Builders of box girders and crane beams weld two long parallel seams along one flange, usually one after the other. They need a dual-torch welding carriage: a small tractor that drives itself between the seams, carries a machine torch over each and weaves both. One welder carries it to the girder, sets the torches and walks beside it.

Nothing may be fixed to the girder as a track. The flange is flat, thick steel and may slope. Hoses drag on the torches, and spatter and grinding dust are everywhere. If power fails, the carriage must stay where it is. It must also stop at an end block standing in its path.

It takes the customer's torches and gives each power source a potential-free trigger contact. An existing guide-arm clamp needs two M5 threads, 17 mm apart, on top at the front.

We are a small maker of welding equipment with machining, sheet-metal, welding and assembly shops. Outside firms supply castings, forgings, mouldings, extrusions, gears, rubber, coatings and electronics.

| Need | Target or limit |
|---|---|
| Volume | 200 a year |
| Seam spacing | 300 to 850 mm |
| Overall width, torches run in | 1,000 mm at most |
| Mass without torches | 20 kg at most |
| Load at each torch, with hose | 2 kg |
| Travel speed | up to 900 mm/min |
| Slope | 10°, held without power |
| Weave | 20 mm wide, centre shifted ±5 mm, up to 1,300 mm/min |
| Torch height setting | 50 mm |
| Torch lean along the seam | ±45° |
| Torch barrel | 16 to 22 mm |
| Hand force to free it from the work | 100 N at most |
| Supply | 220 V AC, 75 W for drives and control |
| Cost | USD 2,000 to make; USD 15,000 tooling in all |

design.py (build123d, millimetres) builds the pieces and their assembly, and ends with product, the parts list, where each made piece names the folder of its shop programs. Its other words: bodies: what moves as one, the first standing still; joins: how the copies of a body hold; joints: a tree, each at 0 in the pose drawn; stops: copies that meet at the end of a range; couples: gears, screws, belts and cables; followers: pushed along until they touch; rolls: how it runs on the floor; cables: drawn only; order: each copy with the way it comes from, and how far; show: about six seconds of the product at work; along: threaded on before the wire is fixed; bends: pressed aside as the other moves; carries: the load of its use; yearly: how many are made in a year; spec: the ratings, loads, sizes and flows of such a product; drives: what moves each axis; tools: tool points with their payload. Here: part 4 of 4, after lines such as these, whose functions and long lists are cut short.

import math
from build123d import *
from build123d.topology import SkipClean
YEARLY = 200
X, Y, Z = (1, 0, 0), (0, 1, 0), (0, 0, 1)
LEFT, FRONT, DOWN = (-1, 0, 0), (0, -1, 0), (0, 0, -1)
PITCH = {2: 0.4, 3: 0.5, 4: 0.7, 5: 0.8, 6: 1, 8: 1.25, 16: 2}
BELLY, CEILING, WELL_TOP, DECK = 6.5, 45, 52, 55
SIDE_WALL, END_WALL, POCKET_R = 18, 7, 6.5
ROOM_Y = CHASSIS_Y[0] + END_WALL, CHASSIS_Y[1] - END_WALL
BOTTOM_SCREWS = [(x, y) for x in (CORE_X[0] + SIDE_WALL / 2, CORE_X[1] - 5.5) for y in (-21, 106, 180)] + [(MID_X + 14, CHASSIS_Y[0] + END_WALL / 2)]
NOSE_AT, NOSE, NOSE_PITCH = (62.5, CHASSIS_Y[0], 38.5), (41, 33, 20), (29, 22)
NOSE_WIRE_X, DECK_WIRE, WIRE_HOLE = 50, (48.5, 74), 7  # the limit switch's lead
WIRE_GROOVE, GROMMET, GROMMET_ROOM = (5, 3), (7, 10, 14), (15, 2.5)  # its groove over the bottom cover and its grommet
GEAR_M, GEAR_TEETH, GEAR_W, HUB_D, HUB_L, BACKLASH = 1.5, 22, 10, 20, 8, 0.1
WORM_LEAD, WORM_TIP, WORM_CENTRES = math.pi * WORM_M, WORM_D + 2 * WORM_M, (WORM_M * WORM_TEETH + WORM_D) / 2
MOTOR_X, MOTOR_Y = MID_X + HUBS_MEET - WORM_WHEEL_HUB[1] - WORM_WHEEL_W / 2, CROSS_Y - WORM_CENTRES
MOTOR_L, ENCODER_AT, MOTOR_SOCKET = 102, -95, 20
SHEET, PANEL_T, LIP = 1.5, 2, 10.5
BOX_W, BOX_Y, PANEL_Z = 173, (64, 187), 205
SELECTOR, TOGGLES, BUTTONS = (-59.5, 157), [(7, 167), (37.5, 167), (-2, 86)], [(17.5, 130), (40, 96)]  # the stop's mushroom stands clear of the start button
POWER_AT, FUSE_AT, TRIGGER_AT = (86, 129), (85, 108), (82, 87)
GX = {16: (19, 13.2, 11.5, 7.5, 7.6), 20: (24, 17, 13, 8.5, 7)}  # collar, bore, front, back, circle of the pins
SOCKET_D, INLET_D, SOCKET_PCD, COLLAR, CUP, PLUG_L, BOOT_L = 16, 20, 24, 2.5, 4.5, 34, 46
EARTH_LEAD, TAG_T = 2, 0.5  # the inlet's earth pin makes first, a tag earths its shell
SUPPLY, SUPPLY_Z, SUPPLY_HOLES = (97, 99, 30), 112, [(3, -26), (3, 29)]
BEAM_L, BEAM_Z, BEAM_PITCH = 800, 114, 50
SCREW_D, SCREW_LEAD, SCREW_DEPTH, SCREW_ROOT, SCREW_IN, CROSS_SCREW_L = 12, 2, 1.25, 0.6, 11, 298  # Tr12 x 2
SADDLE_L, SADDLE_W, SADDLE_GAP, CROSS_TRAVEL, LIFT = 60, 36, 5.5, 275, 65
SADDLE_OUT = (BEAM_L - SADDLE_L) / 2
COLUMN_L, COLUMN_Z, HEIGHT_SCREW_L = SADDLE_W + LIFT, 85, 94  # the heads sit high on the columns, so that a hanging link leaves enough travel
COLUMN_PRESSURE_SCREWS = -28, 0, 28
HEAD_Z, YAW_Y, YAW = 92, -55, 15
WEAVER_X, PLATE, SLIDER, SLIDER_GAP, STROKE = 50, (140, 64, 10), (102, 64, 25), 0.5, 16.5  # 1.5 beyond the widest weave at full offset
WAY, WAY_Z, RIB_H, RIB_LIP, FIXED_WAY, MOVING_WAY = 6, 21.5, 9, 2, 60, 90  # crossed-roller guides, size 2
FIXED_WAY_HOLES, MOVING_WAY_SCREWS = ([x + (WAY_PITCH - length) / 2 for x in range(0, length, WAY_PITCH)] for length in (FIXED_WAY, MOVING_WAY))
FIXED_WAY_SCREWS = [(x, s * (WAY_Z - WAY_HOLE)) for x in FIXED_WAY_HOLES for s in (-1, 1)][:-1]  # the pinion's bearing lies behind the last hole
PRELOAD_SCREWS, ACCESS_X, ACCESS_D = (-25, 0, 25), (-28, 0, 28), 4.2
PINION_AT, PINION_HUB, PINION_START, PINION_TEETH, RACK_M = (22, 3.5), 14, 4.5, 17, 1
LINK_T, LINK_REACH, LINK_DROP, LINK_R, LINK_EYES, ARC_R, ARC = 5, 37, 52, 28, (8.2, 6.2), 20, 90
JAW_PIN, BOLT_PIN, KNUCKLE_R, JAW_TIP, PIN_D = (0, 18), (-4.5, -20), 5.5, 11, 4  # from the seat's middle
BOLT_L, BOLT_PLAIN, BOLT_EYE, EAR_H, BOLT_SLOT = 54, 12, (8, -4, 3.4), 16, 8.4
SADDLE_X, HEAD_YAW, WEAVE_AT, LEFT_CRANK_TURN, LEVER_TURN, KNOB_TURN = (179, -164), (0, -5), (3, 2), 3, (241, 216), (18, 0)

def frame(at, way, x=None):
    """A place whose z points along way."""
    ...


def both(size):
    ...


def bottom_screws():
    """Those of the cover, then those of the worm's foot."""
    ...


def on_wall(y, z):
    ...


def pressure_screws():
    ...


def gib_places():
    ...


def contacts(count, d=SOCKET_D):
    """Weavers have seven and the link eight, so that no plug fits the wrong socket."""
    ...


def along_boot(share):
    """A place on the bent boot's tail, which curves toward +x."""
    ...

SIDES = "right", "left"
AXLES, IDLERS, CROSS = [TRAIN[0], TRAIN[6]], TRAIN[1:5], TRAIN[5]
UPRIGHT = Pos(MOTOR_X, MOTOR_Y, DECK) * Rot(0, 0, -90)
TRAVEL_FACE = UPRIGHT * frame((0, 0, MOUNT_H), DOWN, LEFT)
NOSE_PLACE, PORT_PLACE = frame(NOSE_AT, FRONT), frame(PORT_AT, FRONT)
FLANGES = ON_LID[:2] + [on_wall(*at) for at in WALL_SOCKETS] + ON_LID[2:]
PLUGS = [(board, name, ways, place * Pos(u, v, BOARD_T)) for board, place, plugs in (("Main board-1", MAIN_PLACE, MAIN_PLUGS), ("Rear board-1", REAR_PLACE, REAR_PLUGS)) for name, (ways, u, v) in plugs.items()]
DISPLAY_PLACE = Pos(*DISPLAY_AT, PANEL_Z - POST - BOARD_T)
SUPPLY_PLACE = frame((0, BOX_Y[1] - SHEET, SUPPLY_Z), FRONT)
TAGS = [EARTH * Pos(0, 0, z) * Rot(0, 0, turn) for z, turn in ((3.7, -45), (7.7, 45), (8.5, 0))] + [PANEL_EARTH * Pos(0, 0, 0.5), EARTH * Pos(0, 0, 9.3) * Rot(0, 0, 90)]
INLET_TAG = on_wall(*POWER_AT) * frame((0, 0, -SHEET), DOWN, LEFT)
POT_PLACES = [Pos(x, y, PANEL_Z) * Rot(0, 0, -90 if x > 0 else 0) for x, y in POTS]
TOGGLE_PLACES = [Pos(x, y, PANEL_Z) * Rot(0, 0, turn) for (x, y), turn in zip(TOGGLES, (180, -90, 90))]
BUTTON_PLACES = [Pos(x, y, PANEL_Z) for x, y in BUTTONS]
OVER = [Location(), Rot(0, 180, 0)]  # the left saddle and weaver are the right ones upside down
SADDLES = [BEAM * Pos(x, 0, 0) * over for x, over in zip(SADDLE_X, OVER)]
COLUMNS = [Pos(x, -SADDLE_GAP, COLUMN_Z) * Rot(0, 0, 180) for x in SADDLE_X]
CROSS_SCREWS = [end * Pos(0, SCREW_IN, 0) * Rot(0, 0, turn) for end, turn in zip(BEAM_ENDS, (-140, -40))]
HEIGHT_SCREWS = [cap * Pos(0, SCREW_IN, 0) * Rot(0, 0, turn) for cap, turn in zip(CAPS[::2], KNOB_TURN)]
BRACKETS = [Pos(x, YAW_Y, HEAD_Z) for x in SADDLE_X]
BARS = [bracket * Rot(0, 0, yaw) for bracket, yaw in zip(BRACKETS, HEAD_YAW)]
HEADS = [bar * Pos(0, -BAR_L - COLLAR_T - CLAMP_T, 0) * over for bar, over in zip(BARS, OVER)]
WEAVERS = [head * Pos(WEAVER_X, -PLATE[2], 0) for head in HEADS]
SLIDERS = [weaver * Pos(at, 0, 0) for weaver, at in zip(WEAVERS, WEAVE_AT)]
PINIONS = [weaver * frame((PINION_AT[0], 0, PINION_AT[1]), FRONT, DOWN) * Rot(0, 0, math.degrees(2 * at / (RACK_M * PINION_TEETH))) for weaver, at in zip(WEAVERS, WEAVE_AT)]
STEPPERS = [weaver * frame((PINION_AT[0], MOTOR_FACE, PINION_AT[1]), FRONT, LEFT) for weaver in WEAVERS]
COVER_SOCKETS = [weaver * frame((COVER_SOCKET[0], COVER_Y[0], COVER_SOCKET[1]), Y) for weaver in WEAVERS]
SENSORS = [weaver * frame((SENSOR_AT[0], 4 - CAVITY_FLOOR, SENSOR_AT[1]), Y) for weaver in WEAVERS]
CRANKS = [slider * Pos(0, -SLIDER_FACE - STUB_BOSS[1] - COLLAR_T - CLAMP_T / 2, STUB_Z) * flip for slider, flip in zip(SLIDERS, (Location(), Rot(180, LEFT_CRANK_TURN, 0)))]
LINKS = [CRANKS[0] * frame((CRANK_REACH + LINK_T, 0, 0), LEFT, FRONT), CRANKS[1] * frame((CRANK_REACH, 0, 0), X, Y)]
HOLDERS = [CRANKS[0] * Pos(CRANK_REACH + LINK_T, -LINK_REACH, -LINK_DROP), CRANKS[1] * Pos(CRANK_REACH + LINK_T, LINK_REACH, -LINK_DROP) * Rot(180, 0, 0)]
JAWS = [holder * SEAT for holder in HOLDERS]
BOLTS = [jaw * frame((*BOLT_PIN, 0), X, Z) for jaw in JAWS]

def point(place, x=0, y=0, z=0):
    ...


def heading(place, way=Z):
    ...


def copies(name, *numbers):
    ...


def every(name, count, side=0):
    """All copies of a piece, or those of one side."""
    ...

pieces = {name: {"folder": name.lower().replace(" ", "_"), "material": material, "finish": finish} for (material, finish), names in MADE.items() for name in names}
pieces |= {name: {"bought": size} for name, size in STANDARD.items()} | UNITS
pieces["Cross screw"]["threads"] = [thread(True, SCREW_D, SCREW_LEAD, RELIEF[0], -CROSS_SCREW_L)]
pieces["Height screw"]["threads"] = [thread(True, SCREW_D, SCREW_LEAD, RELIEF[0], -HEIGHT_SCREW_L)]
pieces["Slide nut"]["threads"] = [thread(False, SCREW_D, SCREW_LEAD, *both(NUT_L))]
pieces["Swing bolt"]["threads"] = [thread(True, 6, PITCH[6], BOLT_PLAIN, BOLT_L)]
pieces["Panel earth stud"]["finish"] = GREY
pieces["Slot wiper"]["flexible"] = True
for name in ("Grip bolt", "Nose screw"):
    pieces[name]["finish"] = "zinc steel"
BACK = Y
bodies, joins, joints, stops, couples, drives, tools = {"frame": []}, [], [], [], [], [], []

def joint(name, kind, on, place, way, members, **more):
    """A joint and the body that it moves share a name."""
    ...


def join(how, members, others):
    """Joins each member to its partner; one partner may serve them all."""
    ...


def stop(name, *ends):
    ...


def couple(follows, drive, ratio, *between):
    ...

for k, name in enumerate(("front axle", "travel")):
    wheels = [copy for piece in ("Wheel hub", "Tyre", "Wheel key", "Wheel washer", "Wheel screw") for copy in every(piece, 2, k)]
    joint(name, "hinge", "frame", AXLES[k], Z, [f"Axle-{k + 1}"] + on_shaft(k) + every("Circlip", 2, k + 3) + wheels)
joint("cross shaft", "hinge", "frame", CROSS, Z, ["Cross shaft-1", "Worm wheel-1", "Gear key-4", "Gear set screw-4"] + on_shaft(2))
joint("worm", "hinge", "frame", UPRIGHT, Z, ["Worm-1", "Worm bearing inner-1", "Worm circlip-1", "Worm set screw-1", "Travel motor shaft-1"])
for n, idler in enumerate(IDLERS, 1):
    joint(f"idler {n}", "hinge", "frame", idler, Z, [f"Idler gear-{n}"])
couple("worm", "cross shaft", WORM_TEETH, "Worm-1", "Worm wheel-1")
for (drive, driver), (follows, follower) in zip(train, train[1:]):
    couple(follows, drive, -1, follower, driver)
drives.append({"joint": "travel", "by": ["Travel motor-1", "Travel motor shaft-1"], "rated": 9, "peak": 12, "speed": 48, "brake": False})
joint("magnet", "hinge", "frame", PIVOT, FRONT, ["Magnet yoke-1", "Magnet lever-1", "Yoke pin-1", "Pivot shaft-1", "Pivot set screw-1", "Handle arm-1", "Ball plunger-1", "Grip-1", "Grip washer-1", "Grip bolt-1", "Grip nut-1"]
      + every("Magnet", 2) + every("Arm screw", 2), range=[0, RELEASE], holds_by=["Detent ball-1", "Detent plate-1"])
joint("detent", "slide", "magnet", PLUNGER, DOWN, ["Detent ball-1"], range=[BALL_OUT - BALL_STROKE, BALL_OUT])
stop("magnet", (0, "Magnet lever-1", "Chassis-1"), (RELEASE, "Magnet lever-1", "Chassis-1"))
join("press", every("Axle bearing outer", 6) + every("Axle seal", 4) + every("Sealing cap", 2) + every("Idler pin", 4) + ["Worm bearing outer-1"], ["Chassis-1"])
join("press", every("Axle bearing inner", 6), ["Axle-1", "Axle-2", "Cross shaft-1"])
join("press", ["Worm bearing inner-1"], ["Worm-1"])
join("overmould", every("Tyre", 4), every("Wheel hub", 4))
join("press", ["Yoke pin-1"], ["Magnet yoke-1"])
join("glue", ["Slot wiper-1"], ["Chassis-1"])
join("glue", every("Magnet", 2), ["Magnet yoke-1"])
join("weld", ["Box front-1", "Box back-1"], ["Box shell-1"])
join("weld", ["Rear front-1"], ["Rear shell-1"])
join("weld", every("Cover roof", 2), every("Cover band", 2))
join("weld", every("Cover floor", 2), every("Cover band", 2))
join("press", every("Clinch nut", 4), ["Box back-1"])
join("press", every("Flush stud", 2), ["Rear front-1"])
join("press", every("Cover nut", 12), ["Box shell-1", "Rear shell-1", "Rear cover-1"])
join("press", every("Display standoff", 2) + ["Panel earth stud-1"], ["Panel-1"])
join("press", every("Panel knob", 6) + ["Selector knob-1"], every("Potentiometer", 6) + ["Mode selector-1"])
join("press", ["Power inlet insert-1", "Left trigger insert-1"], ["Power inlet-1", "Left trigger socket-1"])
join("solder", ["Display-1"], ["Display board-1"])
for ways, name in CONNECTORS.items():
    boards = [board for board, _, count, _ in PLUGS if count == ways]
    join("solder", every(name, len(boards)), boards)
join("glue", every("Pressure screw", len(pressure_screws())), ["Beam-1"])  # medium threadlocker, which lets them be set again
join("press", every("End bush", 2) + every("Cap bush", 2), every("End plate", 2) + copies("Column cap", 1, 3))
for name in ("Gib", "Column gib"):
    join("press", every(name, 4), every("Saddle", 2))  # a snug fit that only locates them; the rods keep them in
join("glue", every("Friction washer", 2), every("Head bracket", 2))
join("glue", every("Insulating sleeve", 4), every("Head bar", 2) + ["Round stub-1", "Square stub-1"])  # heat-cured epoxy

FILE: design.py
join("press", every("Pinion bearing outer", 2) + every("Pinion bearing inner", 2), every("Weaver plate", 2) + every("Pinion", 2))
join("press", every("Holder pin", 4), every("Torch holder", 2))

STUB_NAMES, WEAVER_PLUGS = ("Round stub-1", "Square stub-1"), (["Cable plug-2"], ["Booted plug-2", "Bent boot-1"])
RAISE = BEAM_Z - COLUMN_Z + LIFT / 2
HEAD_ROLL, LINK_SWING = ([-59, 43], [-61, 23]), ([-43, 159], [-30, 179])  # the roll ends on the work and at the clamping lever, the link at the slider


def of_side(k, *members):
    """One side's copies; (name, count) stands for several."""
    return [copy for member in members for copy in every(*(member if isinstance(member, tuple) else (member, 1)), k)]


def column_screws(k):
    count = len(COLUMN_PRESSURE_SCREWS)
    return copies("Pressure screw", *[len(pressure_screws()) + count * k + n + 1 for n in range(count)])


for k, side in enumerate(SIDES):
    s, n = 1 - 2 * k, k + 1
    outward = SADDLE_OUT - abs(SADDLE_X[k])
    raised, level = {f"{side} height screw": 360 * 30 / SCREW_LEAD}, {f"{side} link": 60}  # a link that hangs low meets the work: the head goes up before it is set, and goes right down only with its link swung up
    cross, lift, weave = [outward - CROSS_TRAVEL, outward], [RAISE - LIFT, RAISE], [end - WEAVE_AT[k] for end in both(2 * STROKE)]
    joint(f"{side} cross screw", "hinge", "frame", CROSS_SCREWS[k], DOWN, of_side(k, "Cross screw", "Beam knob", "Beam knob cap", "Knob set screw"), range=[360 * end / SCREW_LEAD for end in cross],
          after={f"{side} height screw": 8100})
    joint(f"{side} saddle", "slide", "frame", SADDLES[k], X, of_side(k, "Saddle", ("Gib", 2), ("Column gib", 2), ("Slide nut", 2)), range=cross)
    couple(f"{side} saddle", f"{side} cross screw", SCREW_LEAD / 360, f"Slide nut-{2 * k + 1}", f"Cross screw-{n}")
    stop(f"{side} saddle", (cross[0], f"Saddle-{n}", f"Stop screw-{n}"), (cross[1], f"Saddle-{n}", f"End plate-{n}"))
    joint(f"{side} height", "slide", f"{side} saddle", COLUMNS[k], Z,
          of_side(k, "Column", ("Column rod", 2), ("Column cap", 2), ("Cap screw", 8), "Cap bush", "Insulating pad", "Head bracket", ("Bracket screw", 4), "Friction washer") + [f"Thrust washer-{n + 2}"] + column_screws(k), range=lift)
    join("glue", column_screws(k), [f"Column-{n}"])  # medium threadlocker
    joint(f"{side} height screw", "hinge", f"{side} height", HEIGHT_SCREWS[k], Z, of_side(k, "Height screw", "Column knob", "Column knob cap") + [f"Knob set screw-{n + 2}"], range=[360 * end / SCREW_LEAD for end in lift],
          after=level)
    couple(f"{side} height", f"{side} height screw", SCREW_LEAD / 360, f"Slide nut-{2 * n}", f"Height screw-{n}")
    stop(f"{side} height", (lift[0], f"Column cap-{2 * k + 1}", f"Saddle-{n}"), (lift[1], f"Column cap-{2 * n}", f"Saddle-{n}"))
    joint(f"{side} lever", "screw", f"{side} height", BRACKETS[k], Z, of_side(k, "Clamping lever", "Lever stud"), pitch=PITCH[8], range=[0, 60])  # one stroke of the handle, which frees the lap; ratcheted on, the stud comes out
    yaw = [end - HEAD_YAW[k] for end in both(2 * YAW)]
    joint(f"{side} yaw", "hinge", f"{side} height", BRACKETS[k], Z, of_side(k, "Head bar", "Insulating sleeve"), range=yaw, after={f"{side} lever": 60}, holds_by=[f"Head bar-{n}", f"Friction washer-{n}"])
    stop(f"{side} yaw", *[(end, f"Head bar-{n}", f"Head bracket-{n}") for end in yaw])
    joint(f"{side} roll", "hinge", f"{side} yaw", HEADS[k], (0, -s, 0),
          of_side(k, "Head clamp", "Pinch screw", ("Head screw", 2), "Weaver plate", ("Fixed way", 2), ("Fixed way screw", len(FIXED_WAY_SCREWS)), "Home sensor", "Sensor nut", "Pinion bearing outer", "Weave motor", ("Weave motor screw", 4),
                  "Motor plate", ("Motor plate screw", 3), "Cover band", "Cover roof", "Cover floor", ("Cover screw", 2), ("Tab screw", 2), "Weaver socket", "Weaver socket insert", "Socket nut") + WEAVER_PLUGS[k],
          range=HEAD_ROLL[k], after=raised | level, holds_by=[f"Head clamp-{n}", f"Insulating sleeve-{n}"])
    joint(f"{side} weave", "slide", f"{side} roll", SLIDERS[k] * Pos(0, -RIB_H - WAY / 2, 0), X,
          of_side(k, "Slider", ("Moving way", 2), ("Moving way screw", 2 * len(MOVING_WAY_SCREWS)), ("Preload screw", 3), ("Preload nut", 3), "Rack", ("Rack screw", 2), "Target screw", ("Stub screw", 2)) + [STUB_NAMES[k], f"Insulating sleeve-{n + 2}"], range=weave)
    joint(f"{side} pinion", "hinge", f"{side} roll", PINIONS[k], Z, of_side(k, "Pinion", "Pinion bearing inner", "Pinion set screw", "Weave motor shaft"))
    couple(f"{side} pinion", f"{side} weave", math.degrees(2 / (RACK_M * PINION_TEETH)), f"Pinion-{n}", f"Rack-{n}")
    stop(f"{side} weave", *[(end, f"Slider-{n}", f"Weaver plate-{n}") for end in weave])
    # rated by the side load that the gearbox bears; the peak is its 3 N m on the pinion
    drives.append({"joint": f"{side} weave", "by": [f"Weave motor-{n}", f"Weave motor shaft-{n}"], "rated": 85, "peak": 330, "speed": 25.3, "brake": False})
    joint(f"{side} crank", "hinge", f"{side} weave", CRANKS[k], FRONT, of_side(k, "Crank", "Link screw", "Link washer") + [f"Pinch screw-{n + 2}"], after=raised | level, holds_by=[f"Crank-{n}", f"Insulating sleeve-{n + 2}"])
    joint(f"{side} link", "hinge", f"{side} crank", LINKS[k], Z, [f"Link-{n}"], range=LINK_SWING[k], after=raised, holds_by=[f"Link-{n}", f"Crank-{n}"])
    joint(f"{side} torch angle", "hinge", f"{side} link", HOLDERS[k], X, of_side(k, "Torch holder", ("Holder washer", 2), ("Holder screw", 2), ("Holder pin", 2)), range=[-ARC, ARC], after=raised,
          holds_by=[f"Torch holder-{n}", f"Link-{n}"])
    stop(f"{side} torch angle", *[(end, f"Holder screw-{2 * n}", f"Link-{n}") for end in (-ARC, ARC)])
    joint(f"{side} swing bolt", "hinge", f"{side} torch angle", JAWS[k] * Pos(*BOLT_PIN), DOWN, [f"Swing bolt-{n}"], range=[-16, 117], after={f"{side} clamp knob": 3600},
          holds_by="hand")  # the shut jaw ends it at -16; open on a 22 mm barrel, it lets the bolt lean to -24
    joint(f"{side} clamp knob", "screw", f"{side} swing bolt", BOLTS[k], Z, [f"Knurled knob-{n}"], pitch=PITCH[6], range=[0, 360 * (BOLT_L + BOLT_PIN[0] - JAW_TIP) / PITCH[6]], comes_out=True)
    joint(f"{side} jaw", "hinge", f"{side} torch angle", JAWS[k] * Pos(*JAW_PIN), Z, [f"Torch jaw-{n}"], range=[0, 166], after={f"{side} clamp knob": 3600, f"{side} swing bolt": 90}, holds_by=[f"Knurled knob-{n}", f"Torch jaw-{n}"])
    tools.append({"on": f"Torch holder-{n}", "at": point(JAWS[k]), "payload_kg": 2})

# ---------------------------------------------------------------- order of assembly


def put(members, way=None, travel=40, place=Location(), **more):
    step = {"put": [members] if isinstance(members, str) else members, **more}
    return step | {"from": heading(place, way), "travel": travel} if way else step


def group(name, *steps):
    return {"group": name, "steps": list(steps)}


def soldered_to(board):
    return [member for member, other, how in joins if (other, how) == (board, "solder")]


def both_walls(*names, first=1, count=2):
    """The copies on the right of the chassis, then those on its left."""
    return [put([f"{name}-{n}" for name in names for n in range(first + k, first + 2 * count, 2)], way) for k, way in enumerate((X, LEFT))]


def keyed(shaft, place, *keys):
    """The shaft's round-ended keys find the keyways of the gears in their nests."""
    return [group(f"keyed {shaft}", put(shaft), put(copies("Gear key", *keys), X, 10, place)), put(f"@keyed {shaft}", LEFT, 140), put(copies("Gear set screw", *keys), X, 30, place)]


def way_screws(k):
    """Pair by pair, with the plate slid along until its holes lie over them."""
    plate = of_side(k, "Weaver plate", ("Fixed way", 2), ("Fixed way screw", len(FIXED_WAY_SCREWS)))
    shifts = [min((x + WEAVE_AT[k] - hole for hole in ACCESS_X if abs(x - hole) < STROKE), key=abs) for x in MOVING_WAY_SCREWS]
    return [put(every("Moving way screw", 2, k * len(shifts) + n), BACK, 40, WEAVERS[k], aside=dict.fromkeys(plate, heading(WEAVERS[k], (shift, 0, 0)))) for n, shift in enumerate(shifts)]


MESH_IN, ROLL_IN, UNDER_LIP = [[-GEAR_W - 2, 0, 0], [0, 0, -50]], [[0, -3.2, 0], [0, 0, -50]], [[0, 0, -4], [0, -130, 0]]
FLANGED = "Link socket", "Link socket insert", "Flanged socket", "Flanged socket insert"
order = [
    put("Chassis-1"),
    put("Drive gear-3", DOWN, 50), put("Worm wheel-1", DOWN, 50), *keyed("Cross shaft-1", CROSS, 3, 4),
    *both_walls("Axle bearing inner", "Axle bearing outer", first=5, count=1), *both_walls("Circlip", first=5, count=1), *both_walls("Sealing cap", count=1),
    group("travel drive",
          put(["Travel motor-1", "Travel motor shaft-1"]), put("Motor mount-1", DOWN), put(every("Travel motor screw", 4), DOWN),
          group("worm", put("Worm-1"), put(["Worm bearing inner-1", "Worm bearing outer-1"], Z), put("Worm circlip-1", Z)),
          put("@worm", DOWN), put("Worm set screw-1", FRONT)),
    put("@travel drive", Z, 50, lead=WORM_LEAD, at=point(UPRIGHT)), put(every("Mount screw", 4), Z, 20),
    *[step for n in (4, 3, 2, 1) for step in (put(f"Idler gear-{n}", path=ROLL_IN), put(f"Idler pin-{n}", X))],
    put("Drive gear-1", path=ROLL_IN), *keyed("Axle-1", AXLES[0], 1),
    put("Drive gear-2", path=MESH_IN), *keyed("Axle-2", AXLES[1], 2),
    *both_walls("Axle bearing inner", "Axle bearing outer"), *both_walls("Circlip"), *both_walls("Axle seal"), *both_walls("Circlip", first=7),
    *[put(every("Wheel key", 2, k), X, 30, axle) for k, axle in enumerate(AXLES)],
    *[step for n in range(1, 5) for step in (group(f"wheel {n}", put(f"Wheel hub-{n}"), put(f"Tyre-{n}", X)), put(f"@wheel {n}", (LEFT, X)[n % 2]))],
    *both_walls("Wheel washer", count=2), *both_walls("Wheel screw", count=2),
    put("Grease plug-1", X),
    group("magnet",
          put("Magnet yoke-1"), put("Magnet lever-1", Z), put(["Pivot shaft-1", "Yoke pin-1"], BACK, 100), put(every("Magnet", 2) + ["Pivot set screw-1"], DOWN), put("Pivot block-1", FRONT), put("Pivot block-2", BACK)),
    put("@magnet", DOWN, 110), put(every("Pivot screw", 4), DOWN, 60),
    group("nose", put("Nose block-1"), put(["Limit switch-1", "Limit plunger-1"], FRONT)),
    put("@nose", FRONT), put("Port cover-1", FRONT), put(every("Nose screw", 4) + every("Port screw", 2), FRONT),
    group("bottom", put("Bottom cover-1"), put("Worm foot-1", Z), put(every("Bottom screw", len(bottom_screws()))[-2:], DOWN)),
    put("@bottom", DOWN), put(every("Bottom screw", len(BOTTOM_SCREWS)), DOWN),
    put("Spatter shield-1", X), put(every("Shield screw", 2), X),
    put("Slot wiper-1", Z, 50),
    group("handle", put("Handle arm-1"), put(["Ball plunger-1", "Detent ball-1"], BACK)), put("@handle", Z, 120), put(every("Arm screw", 2), FRONT),
    group("control box",
          put("Box shell-1"), put(every("Cover nut", 4), path=UNDER_LIP), put("Box front-1", FRONT),
          group("back wall", put("Box back-1"), put(every("Clinch nut", 4), FRONT)), put("@back wall", BACK),
          put("Earth stud-1", DOWN), put("Earth washer-1", Z, 160), put("Earth nut-1", Z, 160), put("Earth tag-1", Z, 160), put("Earth nut-2", Z, 160),
          put("Earth tag-2", Z, 160), put("Earth tag-3", Z, 160), put("Earth tag-5", Z, 160), put("Earth nut-3", Z, 160), put("Grommet-1", Z, 160),
          put(of_side(1, *FLANGED) + ["Left trigger socket-1", "Left trigger insert-1", "Power inlet-1", "Power inlet insert-1", "Fuse holder-1"], LEFT),
          put(every("Socket screw", 6, 1), LEFT),
          *[put(inside, path=[[45, 0, 0], [0, 0, 140]]) for inside in ("Inlet earth tag-1", every("Socket screw nut", 6, 1) + ["Socket nut-3", "Inlet nut-1", "Panel nut-2"])],
          group("main board",
                put("Main board-1"), put(soldered_to("Main board-1"), LEFT), put(every("Board standoff", 4), X), put(every("Board screw", 4), LEFT)),
          put("@main board", path=[[-10, 0, 0], [0, 0, 150]]), put(every("Standoff screw", 4), X),
          put("Power supply-1", Z, 150), put(every("Supply screw", 2), BACK)),
    put("@control box", path=[[0, 0, 120], [0, 30, 0]]), put(every("Box screw", 4), Z, 160),
    group("rear box",
          put("Rear shell-1"), put(every("Cover nut", 4, 1), path=UNDER_LIP), group("front wall", put("Rear front-1"), put(every("Flush stud", 2), FRONT)), put("@front wall", FRONT),
          put(every("Board standoff", 4, 1), BACK, 80), put(every("Standoff screw", 4, 1), FRONT)),
    put(every("Spacer", 4), BACK), put("@rear box", BACK), put(every("Rear box screw", 4), BACK, 100),
    group("rear board", put("Rear board-1"), put(soldered_to("Rear board-1"), BACK)),
    put("@rear board", BACK, 80), put(every("Board screw", 4, 1), BACK, 80),
    group("lid",
          put("Rear lid-1"), put(of_side(0, *FLANGED) + ["Right trigger socket-1", "Right trigger insert-1"], Z), put(every("Socket screw", 6) + every("Socket screw", 3, 4), Z),
          put(every("Socket screw nut", 6) + every("Socket screw nut", 3, 4), DOWN)),
    group("rear cover", put("Rear cover-1"), put(copies("Cover nut", 9, 10), path=[[-5, 0, 0], [0, -30, 0]]), put(copies("Cover nut", 11, 12), path=[[5, 0, 0], [0, -30, 0]])),
    put("@lid", Z), put("@rear cover", BACK), put(every("Rear cover screw", 2), X), put(every("Rear cover screw", 2, 1), LEFT),
    group("panel",
          put("Panel-1"), put(every("Display standoff", 2) + ["Panel earth stud-1"], Z), put("Earth washer-2", DOWN), put("Earth tag-4", DOWN), put("Earth nut-4", DOWN),
          put(every("Potentiometer", 6) + every("Toggle switch", 3) + ["Mode selector-1"], DOWN), put(every("Potentiometer nut", 6) + every("Toggle boot", 3) + ["Selector nut-1"], Z),
          put(every("Panel knob", 6) + every("Knob inlay", 6) + ["Selector knob-1"], Z),
          put(["Stop button-1", "Stop button cap-1", "Start button-1", "Start button cap-1"], Z), put(["Socket nut-4", "Panel nut-1"], DOWN),
          group("display", put("Display board-1"), put("Display-1", Z)), put("@display", DOWN), put(every("Display screw", 2), DOWN)),
    put("@panel", Z, 80), put(every("Panel screw", 8), Z),
    put("Grip-1", FRONT), put("Grip washer-1", FRONT), put("Grip bolt-1", FRONT, 100), put("Grip nut-1", BACK),
    group("riser", put("Riser-1"), put("Detent plate-1", BACK), put(every("Detent screw", 2), BACK)),
    put("@riser", path=[[0, -10, 0], [0, 0, 30]]), put(every("Riser screw", 4), Z),
    group("beam", put("Beam-1"), put(every("Beam rod", 2), X, BEAM_L + 10), put(every("Pressure screw", len(pressure_screws())), Z), put(every("Stop screw", 2), FRONT)),
    put("@beam", FRONT), put(every("Beam screw", 4), FRONT),
]

for k, side in enumerate(SIDES):
    n, out, weaver, crank, holder = k + 1, (X, LEFT)[k], WEAVERS[k], CRANKS[k], HOLDERS[k]
    order += [
        group(f"{side} saddle",
              put(f"Saddle-{n}"), *[put(gib, Z, 10, SADDLES[k] * place) for gib, place in zip(of_side(k, ("Gib", 2), ("Column gib", 2)), gib_places())],
              put(f"Slide nut-{2 * k + 1}", BACK), put(f"Slide nut-{2 * n}", FRONT)),
        put(f"@{side} saddle", out, 280),
        put(f"Cross screw-{n}", out, CROSS_SCREW_L + 10, lead=SCREW_LEAD, at=point(CROSS_SCREWS[k])),
        group(f"{side} end plate", put(f"End plate-{n}"), put(f"End bush-{n}", DOWN, 20, CROSS_SCREWS[k])), put(f"@{side} end plate", out), put(every("End screw", 4, k), out),
        put(f"Thrust washer-{n}", out), put(of_side(k, "Beam knob", "Beam knob cap"), out), put(f"Knob set screw-{n}", X, 30, CROSS_SCREWS[k]),
        group(f"{side} column", put(f"Column-{n}"), put(f"Column cap-{2 * n}", DOWN), put(every("Cap screw", 4, 2 * k + 1), DOWN), put(every("Column rod", 2, k), Z, COLUMN_L + 10), put(column_screws(k), X)),
        put(f"@{side} column", DOWN, 80),
        put(f"Height screw-{n}", Z, COLUMN_L, lead=SCREW_LEAD, at=point(HEIGHT_SCREWS[k])),  # alone, as its cap has no room to turn beside the beam
        group(f"{side} top cap", put(f"Column cap-{2 * k + 1}"), put(f"Cap bush-{n}", DOWN)), put(f"@{side} top cap", Z), put(every("Cap screw", 4, 2 * k), Z),
        put(f"Thrust washer-{n + 2}", Z), put(of_side(k, "Column knob", "Column knob cap"), Z), put(f"Knob set screw-{n + 2}", X, 20, HEIGHT_SCREWS[k]),
        put(f"Insulating pad-{n}", FRONT), put(f"Head bracket-{n}", FRONT), put(every("Bracket screw", 4, k), FRONT),
        put(f"Friction washer-{n}", Z), put(f"Head bar-{n}", FRONT, 40, BARS[k]), put(of_side(k, "Clamping lever", "Lever stud"), Z), put(f"Insulating sleeve-{n}", FRONT, 40, BARS[k]),
        group(f"{side} weaver",
              put(f"Weaver plate-{n}"), put(every("Fixed way", 2, k), FRONT, 20, weaver), put(every("Fixed way screw", len(FIXED_WAY_SCREWS), k), BACK, 30, weaver),
              *[put(way, Z, 20, weaver * over) for way, over in zip(every("Moving way", 2, k), OVER)],
              group(f"{side} slider", put(f"Slider-{n}"), put(f"Rack-{n}", BACK, 30, weaver), put(of_side(k, ("Rack screw", 2), "Target screw"), BACK, 30, weaver)),
              put(f"@{side} slider", FRONT, 30, weaver), put(every("Preload screw", 3, k), Z, 20, weaver), *way_screws(k), put(every("Preload nut", 3, k), Z, 20, weaver),
              put(f"Home sensor-{n}", BACK, 30, weaver), put(f"Sensor nut-{n}", BACK, 30, weaver),
              group(f"{side} weave drive",
                    put(of_side(k, "Weave motor", "Weave motor shaft")), put(f"Motor plate-{n}", FRONT, 30, weaver), put(every("Weave motor screw", 4, k), FRONT, 30, weaver),
                    group(f"{side} pinion", put(f"Pinion-{n}"), put(of_side(k, "Pinion bearing inner", "Pinion bearing outer"), BACK, 30, weaver)),
                    put(f"@{side} pinion", FRONT, 30, weaver), put(f"Pinion set screw-{n}", X, 20, PINIONS[k])),
              put(f"@{side} weave drive", BACK, 40, weaver), put(every("Motor plate screw", 3, k), BACK, 110, weaver),
              put(f"Head clamp-{n}", BACK, 110, weaver), put(every("Head screw", 2, k), BACK, 110, weaver),
              group(f"{side} cover",
                    put(f"Cover band-{n}"), put(f"Cover roof-{n}", Z, 20, weaver), put(f"Cover floor-{n}", DOWN, 20, weaver),
                    put(of_side(k, "Weaver socket", "Weaver socket insert"), BACK, 60, weaver), put(f"Socket nut-{n}", FRONT, 70, weaver)),
              put(f"@{side} cover", BACK, 110, weaver), put(every("Cover screw", 2, k), Z, 20, weaver), put(every("Tab screw", 2, k), BACK, 110, weaver),
              put(STUB_NAMES[k], FRONT, 20, weaver), put(every("Stub screw", 2, k), FRONT, 60, weaver), put(f"Insulating sleeve-{n + 2}", FRONT, 40, weaver)),
        put(f"@{side} weaver", FRONT, 110, weaver), put(f"Pinch screw-{n}", DOWN, 40, weaver),
        group(f"{side} torch clamp",
              put(f"Torch holder-{n}"), put(f"Torch jaw-{n}", X, 30, JAWS[k]), put(f"Swing bolt-{n}", FRONT, 30, JAWS[k]), put(every("Holder pin", 2, k), Z, 40, holder), put(f"Knurled knob-{n}", X, 50, JAWS[k]),
              put(f"Link-{n}", LEFT, 20, holder), put(every("Holder washer", 2, k), LEFT, 20, holder), put(every("Holder screw", 2, k), LEFT, 20, holder)),
        put(f"Crank-{n}", FRONT, 40, weaver), put(f"Pinch screw-{n + 2}", LEFT, 40, crank),
        put(f"@{side} torch clamp", X, 40, crank), put(f"Link washer-{n}", X, 40, crank), put(f"Link screw-{n}", X, 40, crank),
        put(WEAVER_PLUGS[k], BACK, 12, weaver),
    ]
order += [put(["Link plug-1", "Cable plug-1"], Z), put(["Link plug-2", "Booted plug-1", "Plug boot-1"], LEFT)]

# ---------------------------------------------------------------- cables

CABLE_D, LEAD_D, WIRE_D, LOOM_Z = 6, 3, 2, 176
MAIN, REAR = ({name: place * Pos(0, 0, 10) for on, name, _, place in PLUGS if on == board} for board in ("Main board-1", "Rear board-1"))


def cable(d, colour, start, way, end, on=("frame", "frame")):
    """It leaves each of its two ends along that place's z."""
    return {"d": d, "finish": f"{colour} rubber", "through": [[on[0], point(start), heading(start)], *[[on[0], list(at)] for at in way], [on[1], point(end), heading(end, DOWN)]]}


def pins(place, at=(0, 0), d=SOCKET_D):
    """The solder cups behind a socket."""
    return place * frame((*at, -GX[d][3] - CUP), DOWN)


def terminal(k):
    return SUPPLY_PLACE * frame((10 * k - 20, SUPPLY[1] / 2 - 2, 15), Y)


def panel_lead(place, lug, plug):
    """From a control's lugs, down under the panel and level over the motor to its plug on the main board."""
    start = place * frame(lug, DOWN)
    (x, y, _), (end_x, end_y, end_z) = point(start), point(MAIN[plug])
    first, last = Vector(min(x + 12, end_x - 17), y + (end_y - y) / 5, LOOM_Z), Vector(end_x - 22, end_y, LOOM_Z)
    return cable(WIRE_D, "grey", start, [point(Pos(first + (last - first) * k / 3)) for k in range(4 if x < 20 else 1)], MAIN[plug])


def weaver_leads(k):
    """A twisted pair for each of the stepper's phases, and the sensor's three-core lead."""
    place, body = WEAVERS[k], (f"{SIDES[k]} roll",) * 2
    return [*[cable(WIRE_D, colour, STEPPERS[k] * Pos(2 * s, -20, -77), [point(place, 16 - 2 * s, 55, 26), point(place, 2, 35 + 2 * s, 24), point(place, -13 + 2 * s, 36 + s, 16)], pins(COVER_SOCKETS[k], (2.5 * s, -2.5)), body)
              for s, colour in ((1, "red"), (-1, "blue"))],
            cable(WIRE_D, "grey", SENSORS[k] * Pos(0, 0, 30), [], pins(COVER_SOCKETS[k], (0, 3.5)), body)]


INLET, FUSE = on_wall(*POWER_AT), on_wall(*FUSE_AT)
NEUTRAL_PIN, EARTH_PIN, LIVE_PIN = (pins(INLET, at, INLET_D) for at in contacts(3, INLET_D))
BARRELS = [tag * frame((15, 0, 2), X) for tag in TAGS]


def limit_lead(s):
    """From the nose down its niche, along the groove over the bottom cover, and up into the box."""
    x, y, z, niche = DECK_WIRE[0] + 1.1 * s, DECK_WIRE[1] + 1, BELLY + WIRE_GROOVE[1] / 2, ROOM_Y[0] + POCKET_R
    way = [(NOSE_WIRE_X + 0.5, -75, NOSE_AT[2] + 1.1 * s), (x + 1, niche - 3, NOSE_AT[2] - 1), (x, niche, 29), (x, niche, z + 8), (x, niche + 2, z + 2), (x, niche + 8, z), (x, niche + 16, z),
           (x, y - 14, z), (x, y - 6, z), (x, y - 1.8, z + 1.8), (x, y, z + 6), (x, y, z + 14), (x, y - 1, DECK), (x, y - 1, DECK + 8), (x - 2, y + 10, 77), (x - 2, 128, 79)]
    return cable(WIRE_D, "grey", NOSE_PLACE * frame((-3, 1.1 * s, 6.5), LEFT), way, MAIN["J4"] * Pos(1.25 * s, 0))


# Rails
#   220 V AC, 0.5 A: inlet, T2 A fuse in the live core, supply. Earth: inlet to its own nut on the stud in the box floor; from there to the supply, the panel's stud and the inlet's shell.
#   24 V, 3.2 A: supply to main board J1; the rear box gets only the drive rail, through J9, the link cable and its J1.
#   5 V, 0.5 A: regulator on the main board, for the controller, encoder, panel and display.
#   24 V held line, 0.04 A: through the stop button and the limit switch, both normally closed, then the start button or the contact of the relay that holds itself on this line.
#     It charges the drive rail through 33 ohm, feeds the run relay's coil, and opens the buffer of the motor and trigger signals; once dropped, only the start button restores it.
#     In reverse the direction switch bridges the limit switch, so that the carriage can back away.
#   24 V drive rail, 2.4 A peak: behind the run relay, which closes once the rail is charged.
# Loads and inputs
#   Travel motor, 1 A, limited to 1.36 A: DRV8871 bridge (3.6 A), main J2. The worm holds it; there is no brake.
#   Its encoder, 5 V: main J11, to the controller, which holds the set speed and shows the measured one.
#   Left stepper, set to 0.5 A a phase, and home sensor: A4988 (2 A), main J8, wall socket, left weaver cable, cover socket.
#   Right stepper and home sensor: A4988 on the rear board, its J2, lid socket, right weaver cable, cover socket.
#   Limit switch: main J4. Potentiometers: J5. Display and mode selector: J6. Toggles, start and stop: J7.
#   Torch triggers: dry relay contacts, main J3 and rear J3; their coils hang on the drive rail.
cables = [
    cable(CABLE_D, "black", FLANGES[0] * Pos(0, 0, PLUG_L), [(-62, 235, 287), (-90, 243, 286), (-117, 248, 265), (-138, 235, 224), (-150, 203, 171), (-150, 166, 143), (-141, 132, 135)], FLANGES[2] * Pos(0, 0, PLUG_L)),
    cable(CABLE_D, "black", FLANGES[3] * Pos(0, 0, BOOT_L), [(-179, 66, 153), (-218, 36, 152), (-246, 11, 159), (-282, -15, 156), (-311, -15, 118), (-310, 0, 78), (-278, 22, 67), (-238, 19, 69), (-218, -8, 74)], COVER_SOCKETS[1] * along_boot(1), ("frame", "left roll")),
    cable(CABLE_D, "black", FLANGES[1] * Pos(0, 0, PLUG_L), [(21, 254, 291), (31, 286, 280), (54, 298, 222), (68, 290, 135), (80, 262, 92), (93, 205, 86), (104, 150, 100), (119, 115, 121), (139, 71, 152), (161, 38, 170), (185, 17, 167), (208, 2, 154), (218, -11, 134), (218, -24, 112)], COVER_SOCKETS[0] * Pos(0, 0, PLUG_L), ("frame", "right roll")),
    # inside the boxes and covers
    cable(WIRE_D, "brown", LIVE_PIN, [(-54, 88, 124), (-46, 88, 116)], FUSE * frame((-3, 0, -30), DOWN)),
    cable(WIRE_D, "brown", FUSE * frame((3, 0, -30), DOWN), [(-38, 95, 110), (-26, 135, 122), (-21, 151, 162), (-20, 162, 170)], terminal(0)),
    cable(WIRE_D, "blue", NEUTRAL_PIN, [(-35, 90, 128), (-16, 135, 126), (-11, 151, 162), (-10, 162, 170)], terminal(1)),
    cable(WIRE_D, "green", EARTH_PIN, [(-58, 96, 133), (-46, 104, 112), (-49, 92, 72)], BARRELS[0]),
    cable(WIRE_D, "green", BARRELS[1], [(-38, 138, 76), (-4, 149, 112), (0, 151, 162), (0, 162, 170)], terminal(2)),
    cable(WIRE_D, "green", BARRELS[2], [(-30, 110, 70), (-12, 122, 105), (-30, 112, 145), (-20, 105, 188)], BARRELS[3]),
    cable(WIRE_D, "green", INLET_TAG * Pos(INLET_D - 4, 0, TAG_T), [(-73, 105, 120), (-71, 126, 96), (-70, 137, 78)], BARRELS[4]),
    cable(WIRE_D, "black", terminal(3), [(20, 170, 171), (46, 168, 168), (54, 168, 147)], MAIN["J1"] * Pos(1.25, 0)),
    cable(WIRE_D, "red", terminal(4), [(29, 173, 169), (47, 172, 167), (54, 171, 147)], MAIN["J1"] * Pos(-1.25, 0)),
    *[cable(WIRE_D, colour, TRAVEL_FACE * frame((s - 4, MOTOR_SOCKET, ENCODER_AT), Y), [(42, 86 + s, 158), (50, 82 + 1.5 * s, 144)], MAIN["J2"] * Pos(-1.25 * s, 0)) for s, colour in ((1, "red"), (-1, "black"))],
    cable(LEAD_D, "grey", TRAVEL_FACE * frame((2, MOTOR_SOCKET, ENCODER_AT), Y), [(41, 101, 162), (49, 118, 149)], MAIN["J11"]),  # four cores
    *[cable(WIRE_D, "white", pins(on_wall(*TRIGGER_AT), (3.5 * s, 0)), [(MOTOR_X, 70 - 1.2 * s, 89)], MAIN["J3"] * Pos(1.25 * (s - 1), 0)) for s in (1, -1)],
    limit_lead(1), limit_lead(-1),
    cable(LEAD_D, "grey", MAIN["J8"], [(49, 96, 138), (36, 77, 136), (MOTOR_X, 70, 145)], pins(FLANGES[3])),
    cable(LEAD_D, "grey", MAIN["J9"], [(0, 130, 142)], pins(FLANGES[2])),
    cable(LEAD_D, "grey", REAR["J1"], [(-48, 235, 180)], pins(FLANGES[0])),
    cable(LEAD_D, "grey", REAR["J2"], [(21, 235, 180)], pins(FLANGES[1])),
    *[cable(WIRE_D, "white", REAR["J3"] * Pos(1.25 * s, 0), [(62 - s, 235 + 2 * s, 180)], pins(FLANGES[4], (3.5 * s, 0))) for s in (1, -1)],
    *[panel_lead(place, (12, 0, -PANEL_T - 6), "J5") for place in POT_PLACES],  # three cores each
    panel_lead(Pos(*SELECTOR, PANEL_Z), (0, 0, -PANEL_T - 16), "J6"),
    *[panel_lead(DISPLAY_PLACE, (x, -16, 0), "J6") for x in (-8, -3)],
    *[panel_lead(place, (x, 0, -PANEL_T - 23), "J7") for place in TOGGLE_PLACES for x in (0, 9)],
    panel_lead(TOGGLE_PLACES[0], (-9, 0, -PANEL_T - 23), "J7"),  # two cores, from the direction switch's second pole
    *[panel_lead(place, (x, 0, -depth), "J7") for place, depth in zip(BUTTON_PLACES, (25, 21)) for x in both(4)],
    *weaver_leads(0),
    *weaver_leads(1),
]

product = {
    "name": "Dual-torch welding carriage with linear weavers",
    "yearly": YEARLY,
    "pieces": pieces,
    "bodies": bodies,
    "joins": joins,
    "joints": joints,
    "stops": stops,
    "couples": couples,
    "followers": [{"joint": "detent", "between": ["Detent ball-1", "Detent plate-1"], "toward": -1}],
    "bends": [["Slot wiper-1", "Magnet lever-1"]],
    "rolls": {"along": list(FRONT), "wheels": [["front axle", "Tyre-1", "Tyre-2"], ["travel", "Tyre-3", "Tyre-4"]], "driven_by": "travel"},
    "drives": drives,
    "tools": tools,
    "cables": cables,
    "carries": [{"on": [f"Torch holder-{n}"], "newtons": 20} for n in (1, 2)],  # a machine torch with its hose
    "order": order,
    "show": [
        {"move": {"right height screw": 3600, "left height screw": 1800, "right cross screw": 5400, "left cross screw": 8100}, "seconds": 1.2},
        {"move": {"right height screw": 1800, "left height screw": -540}, "seconds": 0.8},
        *[{"move": {"travel": 32 * n, "right weave": swing - WEAVE_AT[0], "left weave": swing - WEAVE_AT[1]}, "seconds": 0.8, "steady": True} for n, swing in enumerate((-10, 10) * 3, 1)],
    ],
    "spec": {"grams": 18000, "volts": 220, "watts": 75},
}
